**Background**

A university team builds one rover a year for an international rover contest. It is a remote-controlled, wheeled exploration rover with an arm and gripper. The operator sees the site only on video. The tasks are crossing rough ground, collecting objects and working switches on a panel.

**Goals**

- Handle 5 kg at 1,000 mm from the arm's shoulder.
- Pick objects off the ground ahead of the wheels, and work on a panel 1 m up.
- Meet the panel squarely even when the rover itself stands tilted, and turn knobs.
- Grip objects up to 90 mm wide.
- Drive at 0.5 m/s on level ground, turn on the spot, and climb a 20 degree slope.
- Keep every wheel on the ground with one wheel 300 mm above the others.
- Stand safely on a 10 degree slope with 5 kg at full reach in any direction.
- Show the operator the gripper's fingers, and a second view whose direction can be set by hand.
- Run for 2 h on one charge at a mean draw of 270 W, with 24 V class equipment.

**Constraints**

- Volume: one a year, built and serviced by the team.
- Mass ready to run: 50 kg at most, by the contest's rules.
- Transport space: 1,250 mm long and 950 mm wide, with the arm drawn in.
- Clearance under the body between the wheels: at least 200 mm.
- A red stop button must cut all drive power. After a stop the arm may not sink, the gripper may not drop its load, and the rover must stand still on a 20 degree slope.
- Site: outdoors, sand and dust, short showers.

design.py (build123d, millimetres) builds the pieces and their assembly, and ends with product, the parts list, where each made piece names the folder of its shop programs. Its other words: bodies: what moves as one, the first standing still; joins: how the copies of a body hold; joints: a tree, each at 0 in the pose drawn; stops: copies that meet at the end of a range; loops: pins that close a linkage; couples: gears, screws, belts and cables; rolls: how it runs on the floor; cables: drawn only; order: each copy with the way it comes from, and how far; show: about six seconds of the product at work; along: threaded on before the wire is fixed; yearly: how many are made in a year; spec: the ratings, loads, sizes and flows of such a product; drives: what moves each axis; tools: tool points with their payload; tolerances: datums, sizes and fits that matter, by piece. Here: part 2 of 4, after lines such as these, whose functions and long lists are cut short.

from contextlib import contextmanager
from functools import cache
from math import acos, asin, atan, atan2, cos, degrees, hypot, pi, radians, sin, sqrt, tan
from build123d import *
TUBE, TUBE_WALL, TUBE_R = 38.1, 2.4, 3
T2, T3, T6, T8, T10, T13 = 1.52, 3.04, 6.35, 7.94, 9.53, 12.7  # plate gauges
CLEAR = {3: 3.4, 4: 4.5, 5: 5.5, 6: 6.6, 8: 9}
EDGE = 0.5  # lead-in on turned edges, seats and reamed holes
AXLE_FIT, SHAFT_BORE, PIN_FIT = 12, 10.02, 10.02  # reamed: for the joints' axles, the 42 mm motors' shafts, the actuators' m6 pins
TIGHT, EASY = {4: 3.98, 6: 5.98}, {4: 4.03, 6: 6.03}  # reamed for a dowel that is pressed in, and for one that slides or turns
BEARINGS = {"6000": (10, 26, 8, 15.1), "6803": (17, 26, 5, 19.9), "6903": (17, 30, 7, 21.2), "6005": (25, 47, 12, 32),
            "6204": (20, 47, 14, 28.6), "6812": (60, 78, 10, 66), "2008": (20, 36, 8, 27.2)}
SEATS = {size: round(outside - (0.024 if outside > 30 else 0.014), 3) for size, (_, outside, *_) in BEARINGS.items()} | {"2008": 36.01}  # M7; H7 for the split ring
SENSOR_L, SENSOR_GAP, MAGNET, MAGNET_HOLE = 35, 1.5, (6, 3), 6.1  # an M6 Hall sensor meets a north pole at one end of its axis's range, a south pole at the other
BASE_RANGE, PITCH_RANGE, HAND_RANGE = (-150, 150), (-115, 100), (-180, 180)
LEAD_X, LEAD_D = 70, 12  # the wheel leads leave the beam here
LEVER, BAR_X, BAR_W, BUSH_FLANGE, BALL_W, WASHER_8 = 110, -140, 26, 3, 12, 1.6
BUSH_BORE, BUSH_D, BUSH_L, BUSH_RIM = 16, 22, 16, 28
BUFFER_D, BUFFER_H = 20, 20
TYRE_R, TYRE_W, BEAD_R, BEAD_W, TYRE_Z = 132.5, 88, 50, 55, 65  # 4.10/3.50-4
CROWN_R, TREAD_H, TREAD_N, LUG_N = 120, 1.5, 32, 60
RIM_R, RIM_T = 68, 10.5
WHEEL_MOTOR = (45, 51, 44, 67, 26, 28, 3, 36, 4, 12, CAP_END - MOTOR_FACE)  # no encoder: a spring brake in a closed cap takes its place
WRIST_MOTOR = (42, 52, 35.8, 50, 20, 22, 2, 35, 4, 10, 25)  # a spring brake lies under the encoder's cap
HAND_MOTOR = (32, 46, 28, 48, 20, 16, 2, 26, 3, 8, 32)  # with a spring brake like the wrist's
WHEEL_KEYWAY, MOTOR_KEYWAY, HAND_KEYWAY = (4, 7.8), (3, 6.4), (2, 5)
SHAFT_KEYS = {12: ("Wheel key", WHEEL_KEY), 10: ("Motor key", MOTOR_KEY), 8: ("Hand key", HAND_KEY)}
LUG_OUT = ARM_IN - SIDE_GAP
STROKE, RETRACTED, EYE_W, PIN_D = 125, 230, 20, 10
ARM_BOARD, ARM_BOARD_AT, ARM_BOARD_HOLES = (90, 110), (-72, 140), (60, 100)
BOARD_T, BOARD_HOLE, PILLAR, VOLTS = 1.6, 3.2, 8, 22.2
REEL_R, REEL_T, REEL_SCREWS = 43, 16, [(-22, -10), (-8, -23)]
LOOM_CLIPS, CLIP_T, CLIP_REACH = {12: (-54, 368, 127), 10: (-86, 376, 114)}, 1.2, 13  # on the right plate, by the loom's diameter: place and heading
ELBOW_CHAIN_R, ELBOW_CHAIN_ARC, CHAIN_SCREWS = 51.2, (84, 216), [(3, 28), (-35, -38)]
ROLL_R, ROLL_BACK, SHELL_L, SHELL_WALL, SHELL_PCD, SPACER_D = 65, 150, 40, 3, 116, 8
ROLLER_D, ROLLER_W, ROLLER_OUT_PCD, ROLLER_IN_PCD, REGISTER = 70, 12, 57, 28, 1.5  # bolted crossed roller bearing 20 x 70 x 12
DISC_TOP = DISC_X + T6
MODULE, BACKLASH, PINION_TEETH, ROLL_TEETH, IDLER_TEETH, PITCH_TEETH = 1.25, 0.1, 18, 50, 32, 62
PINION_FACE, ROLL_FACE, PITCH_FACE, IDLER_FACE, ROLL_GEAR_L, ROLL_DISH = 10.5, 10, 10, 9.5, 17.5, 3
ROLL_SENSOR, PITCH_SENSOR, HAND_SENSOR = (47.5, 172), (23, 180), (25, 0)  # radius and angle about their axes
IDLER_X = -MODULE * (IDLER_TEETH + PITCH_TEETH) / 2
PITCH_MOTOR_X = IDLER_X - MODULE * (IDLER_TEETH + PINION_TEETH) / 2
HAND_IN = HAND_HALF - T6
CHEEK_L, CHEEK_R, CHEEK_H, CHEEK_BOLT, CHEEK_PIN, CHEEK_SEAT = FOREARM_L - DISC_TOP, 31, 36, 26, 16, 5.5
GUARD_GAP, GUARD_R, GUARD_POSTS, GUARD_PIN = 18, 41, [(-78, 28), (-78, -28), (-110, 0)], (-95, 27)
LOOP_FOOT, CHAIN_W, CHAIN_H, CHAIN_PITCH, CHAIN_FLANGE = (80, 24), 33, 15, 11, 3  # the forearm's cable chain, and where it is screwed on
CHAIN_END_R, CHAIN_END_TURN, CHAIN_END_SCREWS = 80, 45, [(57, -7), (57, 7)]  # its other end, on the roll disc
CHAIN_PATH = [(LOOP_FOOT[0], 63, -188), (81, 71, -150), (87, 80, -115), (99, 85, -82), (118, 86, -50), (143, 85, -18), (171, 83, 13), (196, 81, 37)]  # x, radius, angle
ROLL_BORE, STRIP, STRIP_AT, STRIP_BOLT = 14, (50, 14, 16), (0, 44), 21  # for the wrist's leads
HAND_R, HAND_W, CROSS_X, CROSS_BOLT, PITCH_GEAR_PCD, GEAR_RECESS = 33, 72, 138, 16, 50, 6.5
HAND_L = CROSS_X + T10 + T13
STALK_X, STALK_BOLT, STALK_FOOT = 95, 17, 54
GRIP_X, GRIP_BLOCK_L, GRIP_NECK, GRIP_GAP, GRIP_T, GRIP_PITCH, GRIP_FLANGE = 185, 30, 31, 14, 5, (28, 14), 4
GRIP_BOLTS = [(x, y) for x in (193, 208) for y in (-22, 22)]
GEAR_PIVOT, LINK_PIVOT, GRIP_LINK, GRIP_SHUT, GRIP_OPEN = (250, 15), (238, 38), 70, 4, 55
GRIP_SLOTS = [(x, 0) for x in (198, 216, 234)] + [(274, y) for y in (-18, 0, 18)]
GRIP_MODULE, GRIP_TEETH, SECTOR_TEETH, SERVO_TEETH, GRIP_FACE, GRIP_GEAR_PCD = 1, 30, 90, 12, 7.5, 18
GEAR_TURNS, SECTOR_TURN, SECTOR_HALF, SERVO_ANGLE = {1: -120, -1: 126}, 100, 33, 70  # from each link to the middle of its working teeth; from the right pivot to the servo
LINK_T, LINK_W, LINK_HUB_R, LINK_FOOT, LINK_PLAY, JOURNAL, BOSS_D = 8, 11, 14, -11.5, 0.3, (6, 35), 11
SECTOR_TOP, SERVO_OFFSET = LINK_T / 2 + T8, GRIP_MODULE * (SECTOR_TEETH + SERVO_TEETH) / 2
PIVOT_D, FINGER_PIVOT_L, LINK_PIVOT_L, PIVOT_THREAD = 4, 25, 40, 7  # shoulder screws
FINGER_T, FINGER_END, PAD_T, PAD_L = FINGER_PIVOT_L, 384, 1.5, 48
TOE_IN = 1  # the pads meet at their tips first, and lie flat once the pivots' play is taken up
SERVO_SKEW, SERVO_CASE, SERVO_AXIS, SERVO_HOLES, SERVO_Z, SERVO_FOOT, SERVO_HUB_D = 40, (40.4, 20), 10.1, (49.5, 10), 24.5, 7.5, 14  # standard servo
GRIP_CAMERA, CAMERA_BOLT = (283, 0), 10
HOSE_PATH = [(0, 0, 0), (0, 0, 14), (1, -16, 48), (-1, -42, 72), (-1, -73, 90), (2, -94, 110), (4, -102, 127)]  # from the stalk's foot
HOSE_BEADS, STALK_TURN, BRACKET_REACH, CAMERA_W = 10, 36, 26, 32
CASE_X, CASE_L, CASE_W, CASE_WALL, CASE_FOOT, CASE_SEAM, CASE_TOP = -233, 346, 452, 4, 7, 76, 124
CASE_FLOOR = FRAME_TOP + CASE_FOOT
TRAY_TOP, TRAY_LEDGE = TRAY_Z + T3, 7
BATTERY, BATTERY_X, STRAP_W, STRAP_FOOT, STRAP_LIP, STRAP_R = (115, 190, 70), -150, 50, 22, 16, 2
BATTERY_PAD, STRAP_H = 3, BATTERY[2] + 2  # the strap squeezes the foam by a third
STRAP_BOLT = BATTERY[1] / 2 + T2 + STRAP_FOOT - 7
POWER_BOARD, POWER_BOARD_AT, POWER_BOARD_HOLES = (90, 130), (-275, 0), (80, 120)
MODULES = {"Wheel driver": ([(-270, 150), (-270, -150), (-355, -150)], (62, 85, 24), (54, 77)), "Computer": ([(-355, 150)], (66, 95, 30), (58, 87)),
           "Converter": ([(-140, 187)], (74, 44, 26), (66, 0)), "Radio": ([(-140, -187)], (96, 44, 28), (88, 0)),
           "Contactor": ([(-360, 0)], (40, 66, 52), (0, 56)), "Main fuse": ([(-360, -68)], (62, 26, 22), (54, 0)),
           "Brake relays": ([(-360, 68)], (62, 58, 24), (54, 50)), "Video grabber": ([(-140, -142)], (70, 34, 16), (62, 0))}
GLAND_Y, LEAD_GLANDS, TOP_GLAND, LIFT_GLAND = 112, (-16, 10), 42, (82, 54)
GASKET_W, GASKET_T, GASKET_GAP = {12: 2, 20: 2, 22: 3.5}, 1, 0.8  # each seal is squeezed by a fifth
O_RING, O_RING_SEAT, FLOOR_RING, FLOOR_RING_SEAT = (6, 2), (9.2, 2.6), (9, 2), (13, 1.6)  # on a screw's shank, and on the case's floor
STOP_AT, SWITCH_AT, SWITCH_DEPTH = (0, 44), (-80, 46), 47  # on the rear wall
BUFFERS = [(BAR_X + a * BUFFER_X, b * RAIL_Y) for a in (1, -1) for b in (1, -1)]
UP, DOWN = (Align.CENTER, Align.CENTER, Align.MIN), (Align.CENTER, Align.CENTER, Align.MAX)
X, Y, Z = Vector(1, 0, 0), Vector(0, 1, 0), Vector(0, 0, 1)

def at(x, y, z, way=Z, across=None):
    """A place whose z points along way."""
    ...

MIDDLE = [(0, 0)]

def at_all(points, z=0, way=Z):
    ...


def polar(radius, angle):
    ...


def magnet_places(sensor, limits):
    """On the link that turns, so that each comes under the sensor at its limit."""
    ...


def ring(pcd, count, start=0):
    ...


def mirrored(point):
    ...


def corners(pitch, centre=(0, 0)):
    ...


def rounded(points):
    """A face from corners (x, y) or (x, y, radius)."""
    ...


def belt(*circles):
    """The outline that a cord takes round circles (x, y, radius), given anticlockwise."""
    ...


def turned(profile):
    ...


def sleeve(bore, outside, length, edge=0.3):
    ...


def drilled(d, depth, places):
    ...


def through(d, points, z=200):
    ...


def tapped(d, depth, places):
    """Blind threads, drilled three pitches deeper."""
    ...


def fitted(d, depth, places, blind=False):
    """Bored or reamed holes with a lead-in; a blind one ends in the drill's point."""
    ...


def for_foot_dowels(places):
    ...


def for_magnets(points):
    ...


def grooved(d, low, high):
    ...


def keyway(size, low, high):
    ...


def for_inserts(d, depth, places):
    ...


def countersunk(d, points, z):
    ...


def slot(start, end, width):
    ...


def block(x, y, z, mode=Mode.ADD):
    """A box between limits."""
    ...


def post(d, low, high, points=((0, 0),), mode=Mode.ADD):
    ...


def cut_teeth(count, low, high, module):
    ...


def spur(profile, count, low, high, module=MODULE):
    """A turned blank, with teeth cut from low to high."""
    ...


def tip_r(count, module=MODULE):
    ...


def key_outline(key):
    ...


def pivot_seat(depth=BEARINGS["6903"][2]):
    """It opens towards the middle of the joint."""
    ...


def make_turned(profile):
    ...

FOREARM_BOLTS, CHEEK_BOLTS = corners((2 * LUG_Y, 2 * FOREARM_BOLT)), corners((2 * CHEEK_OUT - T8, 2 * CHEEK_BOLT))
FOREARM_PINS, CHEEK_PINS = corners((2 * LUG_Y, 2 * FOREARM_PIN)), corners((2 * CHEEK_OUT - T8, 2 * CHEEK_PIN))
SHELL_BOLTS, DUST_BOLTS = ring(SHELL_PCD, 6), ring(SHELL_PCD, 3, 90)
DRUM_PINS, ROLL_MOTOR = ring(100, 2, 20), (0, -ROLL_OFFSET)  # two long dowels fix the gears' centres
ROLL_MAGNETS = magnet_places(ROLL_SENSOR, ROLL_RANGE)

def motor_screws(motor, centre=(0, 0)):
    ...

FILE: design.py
def pinion_seat(point, z, way=Z):
    """Behind the bearing, the same bore takes the motor's boss."""
    through(WRIST_MOTOR[5], [point])
    fitted(SEATS["6803"], BEARINGS["6803"][2], at_all([point], z, way))


def make_drum_back():
    with BuildPart() as plate:
        Cylinder(ROLL_R, T8, align=UP)
        pinion_seat(ROLL_MOTOR, T8)
        through(CLEAR[4], motor_screws(WRIST_MOTOR, ROLL_MOTOR) + SHELL_BOLTS)
        through(CLEAR[5], FOREARM_BOLTS)
        fitted(TIGHT[4], T8, at_all(FOREARM_PINS, way=-Z))
        fitted(TIGHT[6], T8, at_all(DRUM_PINS, T8))
        through(ROLL_BORE, MIDDLE)
        through(9, [polar(*ROLL_SENSOR)])
        through(3, corners((2 * STRIP_BOLT, 0), STRIP_AT))
    return plate.part


def make_drum_shell():
    """A cover: metal spacers in its bosses carry the screws' load."""
    with BuildPart() as shell:
        turned(sleeve(2 * (ROLL_R - SHELL_WALL), 2 * ROLL_R, SHELL_L))
        post(12, 0, SHELL_L, SHELL_BOLTS)
        with PolarLocations(SHELL_PCD / 2, len(SHELL_BOLTS)):
            Box(5, 12, SHELL_L, align=(Align.MIN, Align.CENTER, Align.MIN))
        through(SPACER_D + 0.4, SHELL_BOLTS)
    return shell.part


ROLLER_SEAT = ROLLER_D + 0.02


def make_drum_front():
    with BuildPart() as plate:
        Cylinder(ROLL_R, T8, align=UP)
        through(44, MIDDLE)
        fitted(ROLLER_SEAT, REGISTER, at_all(MIDDLE, T8))
        pinion_seat(ROLL_MOTOR, 0, -Z)
        fitted(EASY[6], T8, at_all(DRUM_PINS, way=-Z))
        through(3, ring(ROLLER_OUT_PCD, 6) + DUST_BOLTS)
        through(4, SHELL_BOLTS)
        through(6, [polar(*ROLL_SENSOR)])
    return plate.part


DUST_L, DUST_SINK = ROLLER_W - REGISTER, 5


def make_dust_ring():
    with BuildPart() as band:
        turned(sleeve(102, 2 * ROLL_R - 2, DUST_L))
        through(CLEAR[3] + 0.2, DUST_BOLTS)
        drilled(6.5, DUST_SINK, at_all(DUST_BOLTS, DUST_L))
    return band.part


PINION_JOURNAL, PINION_COLLAR = BEARINGS["6803"][0] - 0.01, 0.4


def pinion_shoulders(gap):
    """From the motor's face. A pinion runs in a bearing on each side of its teeth, so the gearbox sees torque alone."""
    return T8 + 0.1, T8 + gap - 0.1


def pinion_teeth(gap):
    end = pinion_shoulders(gap)[1] - PINION_COLLAR
    return end - PINION_FACE, end


def pinion_profile(gap):
    (rear, front), (low, high), width = pinion_shoulders(gap), pinion_teeth(gap), BEARINGS["6803"][2]
    bore, journal, body, tip = SHAFT_BORE / 2, PINION_JOURNAL / 2, 9.5, tip_r(PINION_TEETH)
    return [(bore, rear - width, EDGE), (journal, rear - width, EDGE), (journal, rear), (body, rear), (body, low), (tip, low),
            (tip, high), (body, high), (body, front), (journal, front), (journal, front + width, EDGE), (bore, front + width, EDGE)]


def make_pinion(gap):
    with BuildPart() as pinion:
        spur(pinion_profile(gap), PINION_TEETH, *pinion_teeth(gap))
        keyway(MOTOR_KEYWAY, 0, gap + 2 * T8)
    return pinion.part


def make_roll_pinion():
    return make_pinion(SHELL_L)


def make_pitch_pinion():
    return make_pinion(GUARD_GAP)


ROLL_PILOT = (19.98, 3)
ROLL_GEAR = [(ROLL_BORE / 2, ROLL_DISH, 1), (25, ROLL_DISH, 1), (25, 0, EDGE), (tip_r(ROLL_TEETH), 0), (tip_r(ROLL_TEETH), ROLL_FACE), (18, ROLL_FACE, 1), (18, ROLL_GEAR_L, EDGE),
             (ROLL_PILOT[0] / 2, ROLL_GEAR_L), (ROLL_PILOT[0] / 2, ROLL_GEAR_L + ROLL_PILOT[1], EDGE), (ROLL_BORE / 2, ROLL_GEAR_L + ROLL_PILOT[1], EDGE)]


def make_roll_gear():
    with BuildPart() as gear:
        spur(ROLL_GEAR, ROLL_TEETH, 0, ROLL_FACE)
        through(CLEAR[3], ring(ROLLER_IN_PCD, 6))
    return gear.part


ROLL_DISC = [(ROLL_BORE / 2, -4), (9.98, -4, EDGE), (9.98, -1), (18, -1), (18, 0), (ROLL_R, 0, EDGE), (ROLL_R, T6, 1), (ROLL_BORE / 2, T6, EDGE)]


def make_roll_disc():
    with BuildPart() as disc:
        turned(ROLL_DISC)
        through(CLEAR[3], ring(ROLLER_IN_PCD, 6))
        through(CLEAR[4], CHEEK_BOLTS)
        fitted(TIGHT[4], T6, at_all(CHEEK_PINS, T6))
        for_magnets(ROLL_MAGNETS)
        drilled(4, T6, [Rot(0, 0, CHAIN_END_TURN) * place for place in at_all(CHAIN_END_SCREWS, T6)])
    return disc.part


# ---- Wrist pitch and hand
def cheek():
    with BuildSketch() as outline:
        Circle(CHEEK_R)
        Polygon((-CHEEK_L, -CHEEK_H), (0, -CHEEK_R), (0, CHEEK_R), (-CHEEK_L, CHEEK_H), align=None)
    extrude(outline.sketch, T8)
    pivot_seat(CHEEK_SEAT)
    tapped(4, 12, [at(-CHEEK_L, y, T8 / 2, -X) for y in (-CHEEK_BOLT, CHEEK_BOLT)])
    for_foot_dowels([at(-CHEEK_L, y, T8 / 2, -X) for y in (-CHEEK_PIN, CHEEK_PIN)])


PITCH_MOTOR, IDLER_AT, IDLER_BORE, IDLER_TIP = (PITCH_MOTOR_X, 0), (IDLER_X, 0), 10, 7


def make_left_cheek():
    with BuildPart() as plate:
        cheek()
        pinion_seat(PITCH_MOTOR, T8)
        through(CLEAR[4], motor_screws(WRIST_MOTOR, PITCH_MOTOR))
        through(4, GUARD_POSTS)
        fitted(IDLER_BORE, T8, at_all([IDLER_AT], T8))
        fitted(TIGHT[6], T8, at_all([GUARD_PIN], T8))
    return plate.part


def make_right_cheek():
    with BuildPart() as plate:
        cheek()
        through(WRIST_MOTOR[0] + 1, [PITCH_MOTOR])
        through(6, [polar(*PITCH_SENSOR)])
    return plate.part


GUARD_RELIEF = 22


def make_gear_guard():
    """It bears the pinion's outer bearing; the idler's pin and a dowel locate it."""
    with BuildPart() as guard:
        extrude(belt((0, 0, GUARD_R), (15 - CHEEK_L, 22, 11), (15 - CHEEK_L, -22, 11)), T6)
        through(CLEAR[4], GUARD_POSTS)
        through(5.5, motor_screws(WRIST_MOTOR, PITCH_MOTOR))
        through(6.5, [(-25, 12), (-25, -12), (-8, 0)])
        fitted(SEATS["6803"], BEARINGS["6803"][2], at_all([PITCH_MOTOR], way=-Z))
        drilled(GUARD_RELIEF, BEARINGS["6803"][2] + 0.3, at_all([PITCH_MOTOR], way=-Z))
        fitted(IDLER_TIP, T6, at_all([IDLER_AT], way=-Z))
        fitted(EASY[6], T6, at_all([GUARD_PIN], way=-Z))
    return guard.part


IDLER_SEAT = 7.6
IDLER_PIN = [(0, -7.5), (IDLER_BORE / 2 + 0.015, -7.5, EDGE), (IDLER_BORE / 2 + 0.015, 0), (7, 0, 0.3), (7, IDLER_SEAT), (IDLER_BORE / 2 - 0.02, IDLER_SEAT),
             (IDLER_BORE / 2 - 0.02, GUARD_GAP, 0.3), (IDLER_TIP / 2 - 0.015, GUARD_GAP), (IDLER_TIP / 2 - 0.015, GUARD_GAP + 6, EDGE), (0, GUARD_GAP + 6)]
IDLER = [(IDLER_BORE / 2, 0, EDGE), (tip_r(IDLER_TEETH), 0), (tip_r(IDLER_TEETH), IDLER_FACE), (7, IDLER_FACE), (7, IDLER_FACE + 0.7), (IDLER_BORE / 2, IDLER_FACE + 0.7, EDGE)]
PITCH_WEB = PITCH_FACE - GEAR_RECESS
PITCH_GEAR = [(AXLE_FIT / 2, 0, EDGE), (tip_r(PITCH_TEETH), 0), (tip_r(PITCH_TEETH), PITCH_FACE), (33, PITCH_FACE, 0.3), (33, PITCH_WEB, 1), (AXLE_FIT / 2, PITCH_WEB)]
PITCH_GEAR_SCREWS, PITCH_MAGNETS = ring(PITCH_GEAR_PCD, 4, 45), magnet_places(PITCH_SENSOR, PITCH_RANGE)


def make_idler_pin():
    return make_turned(IDLER_PIN)


def make_idler():
    with BuildPart() as gear:
        spur(IDLER, IDLER_TEETH, 0, IDLER_FACE)
    return gear.part


def make_pitch_gear():
    with BuildPart() as gear:
        spur(PITCH_GEAR, PITCH_TEETH, 0, PITCH_FACE)
        countersunk(4, PITCH_GEAR_SCREWS, PITCH_WEB)
    return gear.part


CROSS_BOLTS = [(x, side * CROSS_BOLT) for x in (CROSS_X + T10 / 2, HAND_L - T13 / 2) for side in (-1, 1)]
STALK_BOLTS = [(STALK_X, -STALK_BOLT), (STALK_X, STALK_BOLT)]


def make_hand_plate():
    with BuildPart() as plate:
        extrude(belt((0, 0, HAND_R), (HAND_L - 5, 8 - HAND_W / 2, 8), (HAND_L - 5, HAND_W / 2 - 8, 8)), T6)
        fitted(AXLE_FIT, T6, at_all(MIDDLE, T6))
        for_magnets(PITCH_MAGNETS)
        through(4, PITCH_GEAR_SCREWS + STALK_BOLTS)
        through(CLEAR[4], CROSS_BOLTS)
        slot((38, 0), (92, 0), 14)
    return plate.part


def cross_plate(thick):
    """x lies across the hand; the front and rear edges are waisted."""
    w, h = HAND_IN, HAND_W / 2
    extrude(rounded([(-w, -h), (-w + 10, -h, 12), (0, 6 - h, 40), (w - 10, -h, 12), (w, -h), (w, h), (w - 10, h, 12), (0, h - 6, 40), (-w + 10, h, 12), (-w, h)]), thick)
    tapped(4, 12, [at(side * w, y, thick / 2, X * side) for side in (1, -1) for y in (-CROSS_BOLT, CROSS_BOLT)])


# A ring centres the motor's plate on the bearing's, and clamps the crossed roller bearing's split outer ring
PILOT_BORE, PILOT_L, PILOT_SINK, PLATE_BOLTS = 31, 5.5, 3, corners((28, 48))
PILOT_X = CROSS_X + T10 - PILOT_SINK
HAND_BEARING_X = PILOT_X + PILOT_L
HAND_SEAT = HAND_BEARING_X + BEARINGS["2008"][2]
PILOT_RING = sleeve(PILOT_BORE, BEARINGS["2008"][1] - 0.01, PILOT_L + 0.04)  # long by its clamping allowance


def make_hand_motor_plate():
    with BuildPart() as plate:
        cross_plate(T10)
        through(HAND_MOTOR[5], MIDDLE)
        fitted(SEATS["2008"], PILOT_SINK, at_all(MIDDLE, T10))
        countersunk(3, motor_screws(HAND_MOTOR), T10 - PILOT_SINK)
        through(CLEAR[4], PLATE_BOLTS)
        through(CLEAR[6], [polar(*HAND_SENSOR)])
    return plate.part


def make_hand_bearing_plate():
    with BuildPart() as plate:
        cross_plate(T13)
        through(PILOT_BORE, MIDDLE)
        fitted(SEATS["2008"], HAND_SEAT - CROSS_X - T10, at_all(MIDDLE, T13))
        through(4, PLATE_BOLTS)
        through(6, [polar(*HAND_SENSOR)])
    return plate.part


def make_pilot_ring():
    return make_turned(PILOT_RING)


HAND_BORE, HAND_JOURNAL, HAND_NECK_D, HAND_START = HAND_MOTOR[9] + 0.02, BEARINGS["2008"][0] - 0.01, 23, HAND_BEARING_X - 3.3
HAND_GROOVE, HAND_CLIP_T = (19, 1.3), 1.2  # DIN 471 20 x 1.2: the gripper hangs on it
HAND_SPINDLE = [(HAND_BORE / 2, HAND_START, EDGE), (HAND_JOURNAL / 2, HAND_START, 0.3), (HAND_JOURNAL / 2, HAND_SEAT), (HAND_NECK_D / 2, HAND_SEAT, 0.3),
                (HAND_NECK_D / 2, GRIP_X - GRIP_FLANGE), (20, GRIP_X - GRIP_FLANGE, EDGE), (20, GRIP_X, EDGE), (HAND_BORE / 2, GRIP_X)]


def make_hand_spindle():
    with BuildPart() as spindle:
        turned(HAND_SPINDLE)
        grooved(HAND_GROOVE[0], HAND_BEARING_X - HAND_CLIP_T, HAND_BEARING_X - HAND_CLIP_T + HAND_GROOVE[1])
        keyway(HAND_KEYWAY, HAND_START, GRIP_X)
        through(CLEAR[4], corners(GRIP_PITCH))
    return spindle.part


# The ends of a full turn meet, so each magnet stands 12 degrees short of its end
HAND_MAGNETS, MAGNET_ARM_R, MAGNET_ARM_BORE = magnet_places(HAND_SENSOR, (HAND_RANGE[0] + 12, HAND_RANGE[1] - 12)), 16.5, HAND_NECK_D + 0.03


def make_magnet_arm():
    with BuildPart() as arm:
        extrude(belt((0, 0, MAGNET_ARM_R), *[(*point, 6) for point in HAND_MAGNETS]), T6)
        drilled(3, MAGNET_ARM_R, [at(MAGNET_ARM_R + 1, 0, T6 / 2, X)])
        fitted(MAGNET_ARM_BORE, T6, at_all(MIDDLE, T6))
        for_magnets(HAND_MAGNETS)
    return arm.part


# ---- Gripper: it opens along y, and its front faces +z
def make_gripper_block():
    with BuildPart() as base:
        block((GRIP_X, GRIP_X + GRIP_BLOCK_L), (-GRIP_NECK, GRIP_NECK), (-GRIP_GAP, GRIP_GAP))
        through(CLEAR[3], GRIP_BOLTS)
        for_inserts(4, 14, [at(GRIP_X, y, z, -X) for y, z in corners(GRIP_PITCH)])
    return base.part


GEAR_PIVOTS, LINK_PIVOTS = [GEAR_PIVOT, mirrored(GEAR_PIVOT)], [LINK_PIVOT, mirrored(LINK_PIVOT)]
SERVO = Pos(*mirrored(GEAR_PIVOT)) * Pos(*polar(SERVO_OFFSET, SERVO_ANGLE)) * Rot(0, 0, SERVO_SKEW + 180)  # on its shaft; the case lies along x
SERVO_MIDDLE, SERVO_SHAFT = SERVO_CASE[0] / 2 - SERVO_AXIS, tuple(SERVO.position)[:2]
SERVO_SCREWS = [tuple((SERVO * Pos(x, y)).position)[:2] for x, y in corners(SERVO_HOLES, (SERVO_MIDDLE, 0))]
CAMERA_BOLTS = corners((0, 2 * CAMERA_BOLT), GRIP_CAMERA)
PIVOT_END = GRIP_GAP + GRIP_T - LINK_PIVOT_L


def hub_screws(turn=0):
    """Two screws and, between them, two dowels join an inner link to the gears that are turned so far on it."""
    return ring(GRIP_GEAR_PCD, 2, -turn)


def hub_pins(turn=0):
    return hub_screws(turn + 90)


def gripper_plate(z):
    half = [(GRIP_X, GRIP_NECK), (214, GRIP_NECK, 25), (268, 64, 22), (296, 47, 14)]
    extrude(Pos(0, 0, z) * rounded([*[mirrored(p) for p in half], (301, 0, 150), *half[::-1]]), GRIP_T)


def make_gripper_front():
    """A pad on its inner face bears both links' journals and the hub of the servo's pinion."""
    with BuildPart() as plate:
        gripper_plate(GRIP_GAP)
        extrude(Pos(0, 0, GRIP_GAP) * belt((*GEAR_PIVOT, 10), (*mirrored(GEAR_PIVOT), 10), (*SERVO_SHAFT, 11)), SECTOR_TOP + LINK_PLAY - GRIP_GAP)
        post(BOSS_D, GRIP_FACE - LINK_T / 2 + LINK_PLAY, GRIP_GAP, [GEAR_PIVOT])
        with Locations(*[SERVO * Pos(SERVO_MIDDLE + side * SERVO_HOLES[0] / 2, 0, GRIP_GAP) for side in (1, -1)]):
            Box(9, SERVO_CASE[1], SERVO_Z - GRIP_GAP, align=UP)
        with Locations(SERVO * Pos(SERVO_MIDDLE, 0, SERVO_Z - SERVO_FOOT - 0.2)):
            Box(SERVO_CASE[0] + 0.6, SERVO_CASE[1] + 0.6, 2 * SERVO_FOOT, align=UP, mode=Mode.SUBTRACT)
        through(CLEAR[3], GRIP_BOLTS)
        fitted(EASY[PIVOT_D], GRIP_T, at_all(LINK_PIVOTS, GRIP_GAP + GRIP_T))
        through(EASY[JOURNAL[0]], GEAR_PIVOTS)
        through(SERVO_HUB_D + 0.3, [SERVO_SHAFT])
        for_inserts(3, 8, [(x, y, SERVO_Z) for x, y in SERVO_SCREWS])
        for x, y in GRIP_SLOTS:
            slot((x - 4, y), (x + 4, y), 3)
    return plate.part


def make_gripper_back():
    with BuildPart() as plate:
        gripper_plate(0)
        post(9, PIVOT_END + GRIP_GAP + GRIP_T, 0, LINK_PIVOTS)
        through(CLEAR[3], GRIP_BOLTS + CAMERA_BOLTS)
        through(EASY[PIVOT_D], LINK_PIVOTS)
        through(EASY[JOURNAL[0]], GEAR_PIVOTS)
    return plate.part


def gripper_link(hub_r, low):
    extrude(Pos(0, 0, low) * belt((0, 0, hub_r), (GRIP_LINK, 0, LINK_W / 2)), LINK_T / 2 - low)
    through(EASY[PIVOT_D], [(GRIP_LINK, 0)])


def make_inner_link():
    """Its hub is cranked, and passes behind the gear."""
    with BuildPart() as link:
        gripper_link(LINK_HUB_R, LINK_FOOT)
        post(2 * tip_r(GRIP_TEETH, GRIP_MODULE) + 2, -LINK_T / 2, LINK_T, mode=Mode.SUBTRACT)
        crank = rounded([(32, LINK_FOOT), (2 * GRIP_LINK, LINK_FOOT), (2 * GRIP_LINK, -LINK_T / 2), (46, -LINK_T / 2)])
        extrude(Plane.XZ * crank, LINK_HUB_R, both=True, mode=Mode.SUBTRACT)
        post(10, LINK_PLAY - GRIP_GAP, LINK_FOOT)
        through(EASY[JOURNAL[0]], MIDDLE)
        through(EASY[4], hub_pins())
        through(CLEAR[4], hub_screws())
    return link.part


def link_gear_profile(side):
    """The right gear's boss lifts the sector clear of the left gear."""
    bore, tip = TIGHT[JOURNAL[0]] / 2, tip_r(GRIP_TEETH, GRIP_MODULE)
    top = [(bore, GRIP_FACE)] if side > 0 else [(13, GRIP_FACE), (13, LINK_T), (bore, LINK_T)]
    return [(bore, 0), (tip, 0), (tip, GRIP_FACE), *top]


def make_link_gear(side):
    with BuildPart() as gear:
        spur(link_gear_profile(side), GRIP_TEETH, 0, GRIP_FACE, GRIP_MODULE)
        through(TIGHT[4], hub_pins(GEAR_TURNS[side]))
        through(4 if side > 0 else CLEAR[4], hub_screws(GEAR_TURNS[side]))
    return gear.part


def make_left_link_gear():
    return make_link_gear(1)


def make_right_link_gear():
    return make_link_gear(-1)


def sector_blank():
    """A curved slot lets it swing past the left link's pivot."""
    tip, between, start = tip_r(SECTOR_TEETH, GRIP_MODULE), 2 * GEAR_PIVOT[1], 90 + GRIP_SHUT - SECTOR_TURN
    leave = SECTOR_HALF + degrees(acos(LINK_HUB_R / tip))
    with BuildSketch() as blank:
        with BuildLine():
            ThreePointArc(polar(tip, -SECTOR_HALF), (tip, 0), polar(tip, SECTOR_HALF))
            ThreePointArc(polar(LINK_HUB_R, leave), (-LINK_HUB_R, 0), polar(LINK_HUB_R, -leave))
            for side in (1, -1):
                Line(polar(tip, side * SECTOR_HALF), polar(LINK_HUB_R, side * leave))
        make_face()
        SlotArc(Edge.make_three_point_arc(*[polar(between, start + angle) for angle in (0, 40, 80)]), BOSS_D + 1, mode=Mode.SUBTRACT)
    return blank.face()


def make_sector_gear():
    with BuildPart() as gear:
        extrude(sector_blank(), T8, dir=Z)
        cut_teeth(SECTOR_TEETH, 0, T8, GRIP_MODULE)
        through(EASY[JOURNAL[0]], MIDDLE)
        through(EASY[4], hub_pins(SECTOR_TURN))
        through(4, hub_screws(SECTOR_TURN))
    return gear.part


def make_outer_link():
    with BuildPart() as link:
        gripper_link(LINK_W / 2, -LINK_T / 2)
        post(9, LINK_PLAY - GRIP_GAP, GRIP_GAP - LINK_PLAY)
        through(EASY[PIVOT_D], MIDDLE)
    return link.part


INNER_PIN, OUTER_PIN = ((x + GRIP_LINK * cos(radians(GRIP_SHUT)), y + GRIP_LINK * sin(radians(GRIP_SHUT))) for x, y in (GEAR_PIVOT, LINK_PIVOT))


def make_finger():
    heel = PAD_L + 4
    with BuildPart() as finger:
        extrude(rounded([(FINGER_END, PAD_T), (FINGER_END, 16, 2), (356, 19, 30), (322, 47, 15), (299, 54, 7), (300, 35, 7), (315, 9, 9),
                         (FINGER_END - heel, PAD_T + heel * tan(radians(TOE_IN)))]), FINGER_T / 2, both=True)
        block((GEAR_PIVOT[0], INNER_PIN[0] + LINK_W / 2 + 3), (0, 60), (-LINK_T / 2 - LINK_PLAY, LINK_T / 2 + LINK_PLAY), Mode.SUBTRACT)
        block((FINGER_END - 7, FINGER_END), (9.5, 12.5), (-FINGER_T, FINGER_T), Mode.SUBTRACT)  # the notch across the tip
        through(EASY[PIVOT_D], [INNER_PIN, OUTER_PIN])
    return finger.part


def make_finger_pad():
    with BuildPart() as pad:
        with BuildSketch():
            RectangleRounded(PAD_L, FINGER_T - 2, 2)
        extrude(amount=PAD_T)
    return pad.part


# ---- Camera stalk
def make_stalk_foot():
    with BuildPart() as foot:
        extrude(belt((0, -STALK_BOLT, 7), (0, STALK_BOLT, 7)), 5)
        turned([(0, 0), (12, 0), (12, 14), (9.5, 22), (9.5, STALK_FOOT, 1), (0, STALK_FOOT)])
        through(CLEAR[4], [(0, -STALK_BOLT), (0, STALK_BOLT)])
        for_inserts(8, 14, [(0, 0, STALK_FOOT)])
    return foot.part


def make_camera_bracket():
    """The hose screws in from -z; the camera lies beside it, under the flange."""
    with BuildPart() as bracket:
        block((-16, 15), (-CAMERA_W / 2, CAMERA_W / 2), (0, 18))
        block((15, BRACKET_REACH + 6), (-CAMERA_W / 2, CAMERA_W / 2), (0, 4))
        fillet(bracket.edges().filter_by(Axis.Z).group_by(Axis.X)[0], 3)
        for_inserts(8, 18, [(0, 0, 18)])
        through(CLEAR[3], corners((0, 2 * CAMERA_BOLT), (BRACKET_REACH, 0)))
    return bracket.part


# ---- Inside the case
STRAP_HOLES = corners((2 * STRAP_BOLT, STRAP_W - 18))
STRAP_BOLTS = [(BATTERY_X + y, x) for x, y in STRAP_HOLES]

def make_tray():
    with BuildPart() as tray:
        with BuildSketch():
            with Locations((CASE_X, 0)):
                RectangleRounded(CASE_L - 22, CASE_W - 26, 22)
            with Locations((BATTERY_X, 0)):
                RectangleRounded(BATTERY[0] - 30, BATTERY[1] - 40, 10, mode=Mode.SUBTRACT)
            for spots, size, pitch in [*MODULES.values(), ([POWER_BOARD_AT], POWER_BOARD, POWER_BOARD_HOLES)]:  # a window under each, between its screws
                with Locations(*spots):
                    RectangleRounded(*[(between or side) - 2 * TRAY_LEDGE for between, side in zip(pitch, size)], 5, mode=Mode.SUBTRACT)
        extrude(amount=T3)
        through(CLEAR[6], BUFFERS)
        through(3, STRAP_BOLTS + corners(POWER_BOARD_HOLES, POWER_BOARD_AT) + [p for spots, _, pitch in MODULES.values() for spot in spots for p in corners(pitch, spot)])
    return tray.part


# One stands on each side of the case's plain floor; the inner one holds both O-rings
CASE_SPACER = [(FLOOR_RING_SEAT[0] / 2, 0), (12, 0, EDGE), (12, CASE_FOOT, EDGE), (O_RING_SEAT[0] / 2, CASE_FOOT), (O_RING_SEAT[0] / 2, CASE_FOOT - O_RING_SEAT[1]),
               (CLEAR[6] / 2, CASE_FOOT - O_RING_SEAT[1]), (CLEAR[6] / 2, FLOOR_RING_SEAT[1]), (FLOOR_RING_SEAT[0] / 2, FLOOR_RING_SEAT[1])]


def make_case_spacer():
    return make_turned(CASE_SPACER)


def make_battery_strap():
    """It lies along x over the battery; a lip hangs down at each side."""
    inner, top, outer, lip = BATTERY[1] / 2, STRAP_H, BATTERY[1] / 2 + T2, BATTERY[0] / 2
    both = lambda over, below: rounded(over + [(-x, *rest) for x, *rest in over[::-1] + below[::-1]] + below)
    legs = both([(outer + STRAP_FOOT, 0), (outer + STRAP_FOOT, T2), (outer, T2, STRAP_R), (outer, top + T2, STRAP_R + T2)], [(inner, top, STRAP_R), (inner, 0, STRAP_R + T2)])
    lips = both([(lip + T2, top - STRAP_LIP), (lip + T2, top + T2, STRAP_R + T2)], [(lip, top, STRAP_R), (lip, top - STRAP_LIP)])
    with BuildPart() as strap:
        extrude(Plane.XZ * legs, STRAP_W / 2, both=True)
        extrude(Plane.YZ * lips, STRAP_W / 2, both=True)
        through(CLEAR[3], STRAP_HOLES)
    return strap.part


def make_board(size, holes):
    with BuildPart() as board:
        Box(*size, BOARD_T, align=UP)
        through(BOARD_HOLE, corners(holes))
    return board.part


def make_arm_board():
    return make_board(ARM_BOARD, ARM_BOARD_HOLES)


def make_power_board():
    return make_board(POWER_BOARD, POWER_BOARD_HOLES)


# ---- Standard parts
HEADS = {"Cap": {3: (5.5, 3), 4: (7, 4), 5: (8.5, 5), 6: (10, 6), 8: (13, 8)}, "Button": {3: (5.7, 1.65), 4: (7.6, 2.2), 6: (10.5, 3.3), 8: (14, 4.4)}}
KEYS = {"Cap": {3: 2.5, 4: 3, 5: 4, 6: 5, 8: 6}, "Button": {3: 2, 4: 2.5, 6: 4, 8: 5}, "Countersunk": {3: 2, 4: 2.5, 8: 5}, "Set": {3: 1.5, 4: 2, 5: 2.5, 6: 3}}
STANDARDS = {"Cap": "ISO4762", "Button": "ISO7380", "Countersunk": "ISO10642", "Set": "ISO4026"}


def hexagon(across, low, high, mode=Mode.ADD):
    extrude(Pos(0, 0, low) * rounded(ring(across / cos(pi / 6), 6)), high - low, mode=mode)


def make_screw(kind, d, length):
    wide, high = HEADS.get(kind, {}).get(d, (0, 0))
    head = {"Cap": [(d / 2, 0), (wide / 2, 0), (wide / 2, high, d / 10)], "Set": [(d / 2, 0)],
            "Button": [(d / 2, 0), (wide / 2, 0), (wide / 2, 0.2 * high), (0.4 * wide, 0.65 * high), (0.23 * wide, high)],
            "Countersunk": [(d / 2, -0.62 * d), (1.12 * d, 0)]}[kind]
    with BuildPart() as screw:
        turned([(0, -length), (d / 2, -length, d / 10), *head, (0, high)])
        hexagon(KEYS[kind][d], high - 0.4 * d, high, Mode.SUBTRACT)
    return screw.part


def make_nut(d, across, high, collar=0):
    with BuildPart() as nut:
        hexagon(across, 0, high)
        if collar:
            post(0.94 * across, high, collar)
        through(d, [(0, 0)])
    return nut.part


def make_ring(bore, outside, length):
    return make_turned([(bore / 2, 0), (outside / 2, 0), (outside / 2, length), (bore / 2, length)])


def make_insert(d, length):
    return make_turned([(d / 2, -length), (d / 2 + 0.5, -length), (d / 2 + 0.5, 0), (d / 2, 0)])


def make_rod(d, low, high):
    return make_turned([(0, low), (d / 2, low, EDGE), (d / 2, high, EDGE), (0, high)])


def make_dowel(d, length):
    return make_turned([(0, 0), (d / 2, 0, d / 10), (d / 2, length, d / 10), (0, length)])


def make_shoulder_screw(length):
    shoulder, end = PIVOT_D / 2 - 0.005, -length - PIVOT_THREAD
    with BuildPart() as pivot:
        turned([(0, end), (1.5, end, 0.3), (1.5, -length), (shoulder, -length), (shoulder, 0), (3.5, 0), (3.5, 3, 0.3), (0, 3)])
        hexagon(2, 1.5, 3, Mode.SUBTRACT)
    return pivot.part


def make_magnet():
    return make_turned([(0, 0), (MAGNET[0] / 2, 0), (MAGNET[0] / 2, MAGNET[1]), (0, MAGNET[1])])


def make_rubber_foot():
    return make_turned([(0, -CASE_FOOT), (8.4, -CASE_FOOT), (10, 0), (0, 0)])


def make_inner_ring(size):
    bore, _, width, outside = BEARINGS[size]
    return make_turned(sleeve(bore, outside, width, 0.2))


def make_outer_ring(size):
    """With its seals, which lie 0.4 under the faces."""
    bore, outside, width, inner = BEARINGS[size]
    race, lip = (outside - inner + bore) / 2, inner / 2 + 0.2
    return make_turned([(lip, 0.4), (race, 0.4), (race, 0), (outside / 2, 0, 0.3), (outside / 2, width, 0.3), (race, width), (race, width - 0.4), (lip, width - 0.4)])


TRACK_GAP, TRACK = 0.25, 3 * 0.707  # of the hand's crossed roller bearing, whose rollers are 3 across


def make_split_outer_ring():
    _, outside, width, inner = BEARINGS["2008"]
    rim, race, middle = outside / 2, inner / 2 + 2 * TRACK_GAP, width / 2
    half = [(race, middle - TRACK), (race, 0), (rim, 0, 0.4), (rim, middle - 0.16), (rim - 0.4, middle - 0.16)]
    return make_turned([*half, *[(r, width - z, *edge) for r, z, *edge in half[::-1]], (race + TRACK, middle)])


def make_crossed_inner_ring():
    bore, _, width, inner = BEARINGS["2008"]
    rollers, middle = inner / 2 + TRACK_GAP, width / 2
    half = [(bore / 2, 0, 0.4), (inner / 2, 0), (inner / 2, middle - TRACK), (rollers, middle - TRACK)]
    return make_turned([*half, (rollers + TRACK, middle), *[(r, width - z, *edge) for r, z, *edge in half[::-1]]])


def make_roller_outer_ring():
    with BuildPart() as outer:
        turned(sleeve(42, ROLLER_D, ROLLER_W))
        through(CLEAR[3], ring(ROLLER_OUT_PCD, 6))
        drilled(6.5, 3.3, [(x, y, ROLLER_W) for x, y in ring(ROLLER_OUT_PCD, 6)])
    return outer.part


def make_roller_inner_ring():
    with BuildPart() as inner:
        turned(sleeve(20, 41.8, ROLLER_W))
        through(3, ring(ROLLER_IN_PCD, 6))
    return inner.part


def make_circlip(groove, thick, wide, lug, hole):
    r = groove / 2
    with BuildPart() as clip:
        post(groove + 2 * wide, 0, thick)
        block((0, r + lug), (-3 * hole, 3 * hole), (0, thick))
        post(groove + 2 * lug, 0, thick, mode=Mode.INTERSECT)
        post(groove, 0, thick, mode=Mode.SUBTRACT)
        block((0, groove), (-2, 2), (0, thick), Mode.SUBTRACT)
        through(hole, corners((0, 4 * hole), (r + lug / 3, 0)))
    return clip.part


def key_place(motor):
    """On the floor of the keyway, which ends 1 short of the shaft."""
    d, length = motor[-2:]
    key = SHAFT_KEYS[d][1]
    return at(d / 2 - key[3], 0, length - 1 - key[2] / 2, X, Y)


def make_key(key):
    with BuildPart() as parallel:
        extrude(key_outline(key), key[1])
    return parallel.part


def make_bar_bush():
    bore, end = BUSH_BORE / 2, BUSH_FLANGE - BUSH_L
    return make_turned([(bore, end, 0.4), (BUSH_D / 2, end, 0.4), (BUSH_D / 2, 0), (BUSH_RIM / 2, 0), (BUSH_RIM / 2, BUSH_FLANGE, 0.4), (bore, BUSH_FLANGE, 0.4)])


ROD_END_BALL, ROD_END_L, LINK_ROD_L = 15.88, 36, 96


def make_rod_end():
    with BuildPart() as eye:
        Cylinder(11, 9, rotation=(90, 0, 0))
        turned([(0, -ROD_END_L), (6.25, -ROD_END_L), (6.25, -16), (4.4, -9), (0, -9)])
        hexagon(14, -ROD_END_L, 5 - ROD_END_L)
        Sphere(ROD_END_BALL / 2 + 0.03, mode=Mode.SUBTRACT)
        post(8, -ROD_END_L, 16 - ROD_END_L, mode=Mode.SUBTRACT)
    return eye.part


def make_rod_end_ball():
    with BuildPart() as ball:
        Sphere(ROD_END_BALL / 2)
        Box(20, 20, BALL_W, mode=Mode.INTERSECT)
        through(8, [(0, 0)])
    return ball.part


def make_buffer():
    with BuildPart() as buffer:
        turned([(0, 0), (BUFFER_D / 2, 0), (BUFFER_D / 2, BUFFER_H, 1), (0, BUFFER_H)])
        post(6, 0, 8, mode=Mode.SUBTRACT)
    return buffer.part


def make_grommet():
    return make_turned([(5.2, -1.5), (8, -1.5, EDGE), (8, 0), (LEAD_D / 2, 0), (LEAD_D / 2, TUBE_WALL), (8, TUBE_WALL), (8, TUBE_WALL + 1.5, EDGE), (5.2, TUBE_WALL + 1.5)])


def make_snap_bush(length):
    return make_turned([(5.5, -1.5, EDGE), (8.5, -1.5, EDGE), (8.5, 0), (ROLL_BORE / 2 + 0.02, 0), (ROLL_BORE / 2 + 0.02, length, 0.3), (5.5, length, EDGE)])


def make_loom_clip(d):
    """The loom runs along x."""
    with BuildPart() as clip:
        with Locations(at(0, 0, d / 2 + CLIP_T + 0.1, X)):
            Cylinder(d / 2 + CLIP_T, 10)
        block((-5, 5), (0, CLIP_REACH + 5), (0, 2 * CLIP_T))
        with Locations(at(0, 0, d / 2 + CLIP_T + 0.1, X)):
            Cylinder(d / 2, 10, mode=Mode.SUBTRACT)
        through(CLEAR[4], [(0, CLIP_REACH)])
    return clip.part


def make_gasket(d):
    low, high = (GASKET_GAP - GASKET_T) / 2, (GASKET_GAP + GASKET_T) / 2
    return make_turned([(d / 2, low), (d / 2 + GASKET_W[d], low), (d / 2 + GASKET_W[d], high), (d / 2, high)])


def make_o_ring(bore, cord):
    with BuildPart() as seal:
        Torus((bore + cord) / 2, cord / 2)
    return seal.part


def make_gland(d, bore):
    with BuildPart() as gland:
        turned([(bore / 2, -8), (d / 2, -8), (d / 2, 0), (d / 2 + 1.5, 0), (d / 2 + 1.5, 22, 3), (bore / 2, 22)])
        hexagon(d + 4, 0, 4)
        hexagon(d + 4, 7, 15)
        through(bore, [(0, 0)])
    return gland.part


def make_pillar():
    with BuildPart() as pillar:
        hexagon(5.5, 0, PILLAR)
        post(3, -5, 0)
        post(3, PILLAR - 6, PILLAR, mode=Mode.SUBTRACT)
    return pillar.part


# ---- Bought units
def tread_places():
    """Three rows of hexagonal blocks on the crown."""
    core = TYRE_R - TREAD_H - CROWN_R
    return [Rot(0, 0, 360 * (k + abs(row) / 2) / TREAD_N) * Pos(core, 0, 0) * Rot(0, 90 - 10.7 * row, 0) * Pos(0, 0, CROWN_R + TREAD_H - 0.5) for k in range(TREAD_N) for row in (-1, 0, 1)]


TREAD_BLOCK = ring(26.6, 6)


def make_tyre():
    crown = (TYRE_R - TREAD_H - CROWN_R * (1 - cos(radians(16))), CROWN_R * sin(radians(16)))
    with BuildPart() as tyre:
        with BuildSketch(Plane.XZ):
            with BuildLine():
                Polyline((BEAD_R, 0), (BEAD_R, BEAD_W / 2), (RIM_R + 0.2, BEAD_W / 2), (RIM_R + 1, 36))
                ThreePointArc((RIM_R + 1, 36), (94, TYRE_W / 2), (112, 42))
                Polyline((112, 42), (113, 42.8), (115, 42.3), (115.5, 41))
                ThreePointArc((115.5, 41), (122.5, 38.3), crown)
                mirror(about=Plane.XZ)
                ThreePointArc(crown, (TYRE_R - TREAD_H, 0), mirrored(crown))
            make_face()
        revolve(axis=Axis.Z)
        tread = Solid.extrude(rounded(TREAD_BLOCK), (0, 0, -6))
        lug = Solid.make_box(9, 7.5, 5, Plane((-4.5, -3.75, -3.2)))
        add([place * tread for place in tread_places()])
        add([Rot(0, 0, 360 * k / LUG_N) * Pos(122, 0, 38.3 * side) * Rot(0, 90 - 54 * side, 0) * lug for k in range(LUG_N) for side in (1, -1)])
    return tyre.part


def make_gear_motor(motor):
    """The gearbox's face lies on z = 0."""
    d, gearbox, can_d, can, _, boss, boss_h, _, screw, shaft, _ = motor
    rear = -gearbox - can
    with BuildPart() as case:
        turned([(0, rear), (can_d / 2, rear, 1), (can_d / 2, -gearbox), (d / 2, -gearbox, 0.05), (d / 2, 0, EDGE), (boss / 2 - 0.01, 0), (boss / 2 - 0.01, boss_h, 0.3),
                (shaft / 2 + 0.05, boss_h), (shaft / 2 + 0.05, -7), (boss / 2, -7), (boss / 2, -10), (0, -10)])
        drilled(screw, 2 * screw + 1, motor_screws(motor))
    return case.part


def motor_rear(motor):
    return -motor[1] - motor[3] - motor[4]


def make_encoder(motor):
    return make_turned([(0, motor_rear(motor)), (motor[2] / 2, motor_rear(motor), 1.5), (motor[2] / 2, -motor[1] - motor[3]), (0, -motor[1] - motor[3])])


def make_motor_shaft(motor):
    """Its planet carrier lies in the gearbox."""
    (d, length), carrier = motor[-2:], motor[5] / 2 - 1
    with BuildPart() as shaft:
        turned([(0, -9.9), (carrier, -9.9), (carrier, -7.1), (d / 2 - 0.01, -7.1), (d / 2 - 0.01, length, EDGE), (0, length)])
        extrude(key_place(motor) * key_outline(SHAFT_KEYS[d][1]), d, mode=Mode.SUBTRACT)
        if motor == WHEEL_MOTOR:
            drilled(4, 12, [(0, 0, length)])
    return shaft.part


ACTUATOR_OFFSET, ACTUATOR_MOTOR, ROD_L, HOUSING_R = 38, 150, 180, 22


def on_housing(angle, z):
    """On the round end of an actuator's gear housing."""
    return Pos(-ACTUATOR_OFFSET, 0) * Rot(0, 0, angle) * at(HOUSING_R, 0, z, X)


OUTLET, OUTLET_L = on_housing(217, 27), 6


def actuator_eye(z):
    with Locations((0, 0, z)):
        Cylinder(11, EYE_W, rotation=(90, 0, 0))
    drilled(PIN_D + 0.2, 2 * EYE_W, [at(0, EYE_W, z, Y)])


def make_actuator_case():
    """The rear pin lies along y, the rod along z, the motor at -x."""
    housing = lambda grow: belt((0, 0, 20 + grow), (-ACTUATOR_OFFSET, 0, HOUSING_R + grow))
    with BuildPart() as case:
        extrude(Pos(0, 0, 13) * housing(0), 36)
        fillet(case.edges().group_by(Axis.Z)[0], 4)
        extrude(Pos(0, 0, 19) * (housing(1) - housing(-0.5)), 0.8, dir=Z, mode=Mode.SUBTRACT)  # the seam of its cover
        with Locations(on_housing(170, 25)):  # a pan head screw
            Cylinder(3, 3)
        extrude(on_housing(170, 25) * Pos(0, 0, 0.3) * rounded(ring(2.9, 6)), 2, mode=Mode.SUBTRACT)
        post(33, 49, RETRACTED - 20)
        post(41, 49, 75, [(-ACTUATOR_OFFSET, 0)])
        post(38, 75, ACTUATOR_MOTOR, [(-ACTUATOR_OFFSET, 0)])
        block((-11, 11), (-EYE_W / 2, EYE_W / 2), (0, 14))
        actuator_eye(0)
        post(20.1, RETRACTED - ROD_L, RETRACTED, mode=Mode.SUBTRACT)
        drilled(6, 2, [at(x, y, 13, -Z) for x, y in ((-50, 0), (-20, 12), (-20, -12))])
    return case.part


def make_actuator_grommet():
    return make_turned([(2.5, 0), (5, 0), (5, 2), (3.8, OUTLET_L), (2.5, OUTLET_L)])


def make_actuator_rod():
    with BuildPart() as rod:
        post(19.98, -ROD_L, 0)
        actuator_eye(0)
    return rod.part


def make_servo_case():
    """Its lugs lie on z = 0, and the shaft points along z."""
    with BuildPart() as case:
        block((-SERVO_AXIS, SERVO_CASE[0] - SERVO_AXIS), (-SERVO_CASE[1] / 2, SERVO_CASE[1] / 2), (-29, SERVO_FOOT))
        fillet(case.edges().filter_by(Axis.Z), 1.5)
        block((SERVO_MIDDLE - 28.5, SERVO_MIDDLE + 28.5), (-9.5, 9.5), (-2.5, 0))
        post(13, SERVO_FOOT, 9)
        through(4, corners(SERVO_HOLES, (SERVO_MIDDLE, 0)))
        post(6, 3, 9, mode=Mode.SUBTRACT)
    return case.part


def make_servo_output():
    top, end = SERVO_Z - SECTOR_TOP - LINK_PLAY, SERVO_Z - LINK_T / 2 - 0.5
    with BuildPart() as pinion:
        spur([(0, 3.1), (2.95, 3.1), (2.95, 9.2), (SERVO_HUB_D / 2, 9.2), (SERVO_HUB_D / 2, end), (0, end)], SERVO_TEETH, top, end, GRIP_MODULE)
    return pinion.part


def make_camera():
    """It is screwed on by its face at z = 0, and looks along x."""
    with BuildPart() as camera:
        block((-12, 28), (-CAMERA_W / 2, CAMERA_W / 2), (0, 22))
        fillet(camera.edges(), 1.5)
        with Locations(at(28, 0, 11, X)):
            Cylinder(7, 3, align=UP)
        post(3, 0, 6, corners((0, 2 * CAMERA_BOLT)), Mode.SUBTRACT)
    return camera.part


@cache
def hose_joints():
    path = Edge.make_spline([Vector(p) for p in HOSE_PATH])
    return [Vector(), Z * 10, *[path.position_at(k / HOSE_BEADS) for k in range(2, HOSE_BEADS + 1)]]


def hose_end():
    last, end = hose_joints()[-2:]
    way = (end - last).normalized()
    return at(*(end + way * 10), way, X - way * way.X)


def make_hose():
    joints = hose_joints()
    beads = []
    for start, end in zip(joints[1:], joints[2:]):
        with BuildPart() as bead:
            turned([(0, -6), (6.5, -6), (9, -2.5), (9, 2), (5.2, (end - start).length - 4), (0, (end - start).length - 4)])
        beads.append(at(*start, end - start) * bead.part)
    with BuildPart() as nozzle:
        turned([(0, -16), (6.5, -16), (9, -12), (9, -6), (8, 0), (4, 0), (4, 16), (0, 16)])
    with BuildPart() as hose:
        turned([(0, -10), (4, -10), (4, 0), (8, 0), (8, 3), (5, 7), (0, 7)])
        add([*beads, hose_end() * nozzle.part])
    return hose.part


def chain_links(places, width, pitch):
    """Open links along x."""
    with BuildPart() as link:
        Box(pitch + 3, width - 2, 9)
        Box(4.5, width, CHAIN_H)
        Box(2 * pitch, width - 7, CHAIN_H - 4, mode=Mode.SUBTRACT)
    add([place * link.part for place in places])


ELBOW_CHAIN_W, CHAIN_TAB = 18, 2.6


def elbow_chain_places():
    start, end = ELBOW_CHAIN_ARC
    return [Rot(0, 0, start + (end - start) * k / 14) * at(ELBOW_CHAIN_R, 0, -ELBOW_CHAIN_W / 2, X, Y) for k in range(15)]


def make_elbow_chain():
    """A fixed guide round the reel, with a tab at each end: one on the reel, one on the arm's plate."""
    with BuildPart() as chain:
        chain_links(elbow_chain_places(), ELBOW_CHAIN_W, 8.5)
        for point, angle, z in zip(CHAIN_SCREWS, ELBOW_CHAIN_ARC, (-REEL_T, 0)):
            extrude(Pos(0, 0, z) * belt((*point, 6.5), (*polar(ELBOW_CHAIN_R, angle), 6.4)), -CHAIN_TAB)
        through(CLEAR[4], CHAIN_SCREWS)
    return chain.part


CHAIN_END = at(DISC_TOP, 0, 0, X, Y) * Rot(0, 0, CHAIN_END_TURN)


def loop_places():
    """Down the forearm's right side, under it, and up its left side to the roll disc."""
    points = CHAIN_PATH + [(DISC_TOP - CHAIN_PITCH / 2 - 1.6, CHAIN_END_R, CHAIN_END_TURN)]
    path = Edge.make_spline([Vector(x, *polar(radius, angle)) for x, radius, angle in points], tangents=[Vector(0, -0.25, -1), X], scale=False)
    links, places = round(path.length / CHAIN_PITCH), []
    for k in range(links + 1):
        spot, way = path.position_at(k / links), path.tangent_at(k / links)
        out = Vector(0, spot.Y, spot.Z)
        places.append(at(*spot, out - way * out.dot(way), way))
    return places


def make_forearm_chain_end():
    """The last link with its bracket; x points away from the roll axis."""
    inner, outer = CHAIN_END_R - CHAIN_H / 2, CHAIN_END_R + CHAIN_H / 2
    with BuildPart() as end:
        block((CHAIN_END_SCREWS[0][0] - 5, outer), (-12, 12), (0, CHAIN_FLANGE))
        block((inner, outer), (-CHAIN_W / 2, CHAIN_W / 2), (0, CHAIN_PITCH))
        block((inner + 2, outer - 2), (3.5 - CHAIN_W / 2, CHAIN_W / 2 - 3.5), (0, CHAIN_PITCH), Mode.SUBTRACT)
        through(CLEAR[4], CHAIN_END_SCREWS)
    return end.part


def make_forearm_chain():
    x, z = LOOP_FOOT
    with BuildPart() as chain:
        chain_links(loop_places(), CHAIN_W, CHAIN_PITCH)
        block((x - 14, x + 14), (-LUG_OUT - 4, -LUG_OUT), (z - 16, z + 7))
        block((x - 14, x + 14), (-57, -LUG_OUT), (z - 17, z - 12))
        drilled(CLEAR[4], 10, [at(x, -LUG_OUT - 5, z, -Y)])
    return chain.part


CASE_R, LIP, LIP_T, LATCH_W = 26, 10, 8, 50
CASE_FRONT, CASE_REAR = CASE_X + CASE_L / 2, CASE_X - CASE_L / 2
GLANDS = [(side * GLAND_Y, z) for side in (1, -1) for z in LEAD_GLANDS] + [(-GLAND_Y, TOP_GLAND), LIFT_GLAND]


def case_outline(grow, z):
    return Pos(CASE_X, 0, z) * rounded([(a * (CASE_L / 2 + grow), b * (CASE_W / 2 + grow), CASE_R + grow) for a, b in ((1, 1), (-1, 1), (-1, -1), (1, -1))])


def case_ribs(lip, end):
    """On the front and rear walls and beside the latches, from the lip to end."""
    rib = lambda thick: Solid.extrude(Plane.XZ.offset(-thick / 2) * rounded([(-1, lip), (LIP - 1, lip), (LIP - 4, end + (lip - end) / 4), (-1, end)]), (0, -thick, 0))
    add([Pos(CASE_X, 0, 0) * Rot(0, 0, turn) * Pos(CASE_L / 2, side * y, 0) * rib(thick) for turn in (0, 180) for side in (1, -1) for y, thick in ((134, 4), (154, 4), (174, 4), (196, 8))])
    add([Pos(CASE_X, 0, 0) * Rot(0, 0, turn) * Pos(CASE_W / 2, side * (LATCH_W / 2 + 4), 0) * rib(6) for turn in (90, 270) for side in (1, -1)])


def make_case():
    with BuildPart() as case:
        extrude(case_outline(0, CASE_FLOOR), CASE_SEAM - CASE_FLOOR)
        fillet(case.edges().group_by(Axis.Z)[0], 10)
        extrude(case_outline(LIP, CASE_SEAM), -LIP_T)
        case_ribs(CASE_SEAM - LIP_T, CASE_FLOOR + 20)
        with BuildPart(mode=Mode.SUBTRACT) as room:
            extrude(case_outline(-CASE_WALL, CASE_FLOOR + CASE_WALL), CASE_TOP - CASE_FLOOR)
            fillet(room.edges().group_by(Axis.Z)[0], 10 - CASE_WALL)
        for side in (1, -1):  # a bead along each end wall
            block((CASE_REAR + CASE_R, CASE_FRONT - CASE_R), (side * CASE_W / 2, side * (CASE_W / 2 + 2)), (CASE_FLOOR + 42, CASE_FLOOR + 46))
        through(CLEAR[6], BUFFERS)
        drilled(12.2, 6, [at(CASE_FRONT + 1, y, z, X) for y, z in GLANDS])
        drilled(20.2, 6, [at(CASE_FRONT + 1, GLAND_Y, TOP_GLAND, X)])
        drilled(22.3, 6, [at(CASE_REAR - 1, y, z, -X) for y, z in (STOP_AT, SWITCH_AT)])
    return case.part


def make_case_lid():
    with BuildPart() as lid:
        extrude(case_outline(0, CASE_SEAM), CASE_TOP - CASE_SEAM)
        fillet(lid.edges().group_by(Axis.Z)[-1], 14)
        extrude(case_outline(LIP, CASE_SEAM), LIP_T)
        case_ribs(CASE_SEAM + LIP_T, CASE_TOP - 13)
        with BuildPart(mode=Mode.SUBTRACT) as room:
            extrude(case_outline(-CASE_WALL, CASE_SEAM), CASE_TOP - CASE_SEAM - CASE_WALL)
            fillet(room.edges().group_by(Axis.Z)[-1], 14 - CASE_WALL)
        for y in (-150, 150):
            extrude(Plane.XZ.offset(-y) * rounded([(CASE_REAR + 16, CASE_TOP - 1), (CASE_FRONT - 16, CASE_TOP - 1), (CASE_FRONT - 40, CASE_TOP + 4), (CASE_REAR + 40, CASE_TOP + 4)]), 22, both=True)
    return lid.part


def make_latch():
    """It clips over both lips; x points away from the wall, z = 0 is the seam."""
    with BuildPart() as latch:
        extrude(Plane.XZ * rounded([(2, LIP_T), (LIP, LIP_T), (LIP, -LIP_T), (2, -LIP_T), (2, -LIP_T - 4), (LIP, -LIP_T - 6), (LIP, -46), (LIP + 4, -46), (LIP + 7, -10, 20),
                                    (LIP + 7, LIP_T + 7, 6), (2, LIP_T + 5)]), LATCH_W / 2, both=True)
    return latch.part


def make_battery():
    with BuildPart() as battery:
        Box(*BATTERY, align=UP)
        fillet(battery.edges(), 4)
    return battery.part


def make_battery_pad():
    with BuildPart() as pad:
        Box(STRAP_W - 4, BATTERY[1] - 20, BATTERY_PAD, align=UP)
    return pad.part


def make_module(name):
    """A base with screw holes, the body, and a terminal block along one edge."""
    _, (length, width, height), pitch = MODULES[name]
    x, y = length / 2 - (10 if pitch[0] else 0), width / 2 - (10 if pitch[1] else 0)
    with BuildPart() as module:
        block((-length / 2, length / 2), (-width / 2, width / 2), (0, 3))
        block((-x, x), (-y, y), (3, height - 8))
        block((x - 10, x), (-y + 3, y - 3), (height - 8, height))
        through(CLEAR[3], corners(pitch))
    return module.part


def make_terminal_strip():
    length, width, height = STRIP
    with BuildPart() as strip:
        block((-length / 2, length / 2), (-width / 2, width / 2), (0, 4))
        block((4 - STRIP_BOLT, STRIP_BOLT - 4), (-width / 2, width / 2), (4, height))
        through(CLEAR[3], corners((2 * STRIP_BOLT, 0)))
    return strip.part


LOOM_PLUG, LOOM_D = (34, 18, 44), 12


def make_loom_plug():
    """Both halves, latched; the loom runs along z."""
    wide, thick, long = LOOM_PLUG
    with BuildPart() as plug:
        block((-thick / 2, wide - thick / 2), (-thick / 2, thick / 2), (-long / 2, long / 2))
        fillet(plug.edges(), 2)
        block((6, 16), (0, thick / 2 + 3), (-6, 12))
    return plug.part


def make_stop_button():
    return make_turned([(0, -SWITCH_DEPTH), (11, -SWITCH_DEPTH, 1), (11, 0), (14.75, 0), (14.75, 11), (9, 11), (9, 20), (20, 20), (20, 39, 6), (0, 39)])


def make_main_switch():
    with BuildPart() as switch:
        turned([(0, -SWITCH_DEPTH), (11, -SWITCH_DEPTH, 1), (11, 0), (16, 0), (16, 8, 2), (0, 8)])
        block((-20, 20), (-3, 3), (8, 26))
    return switch.part
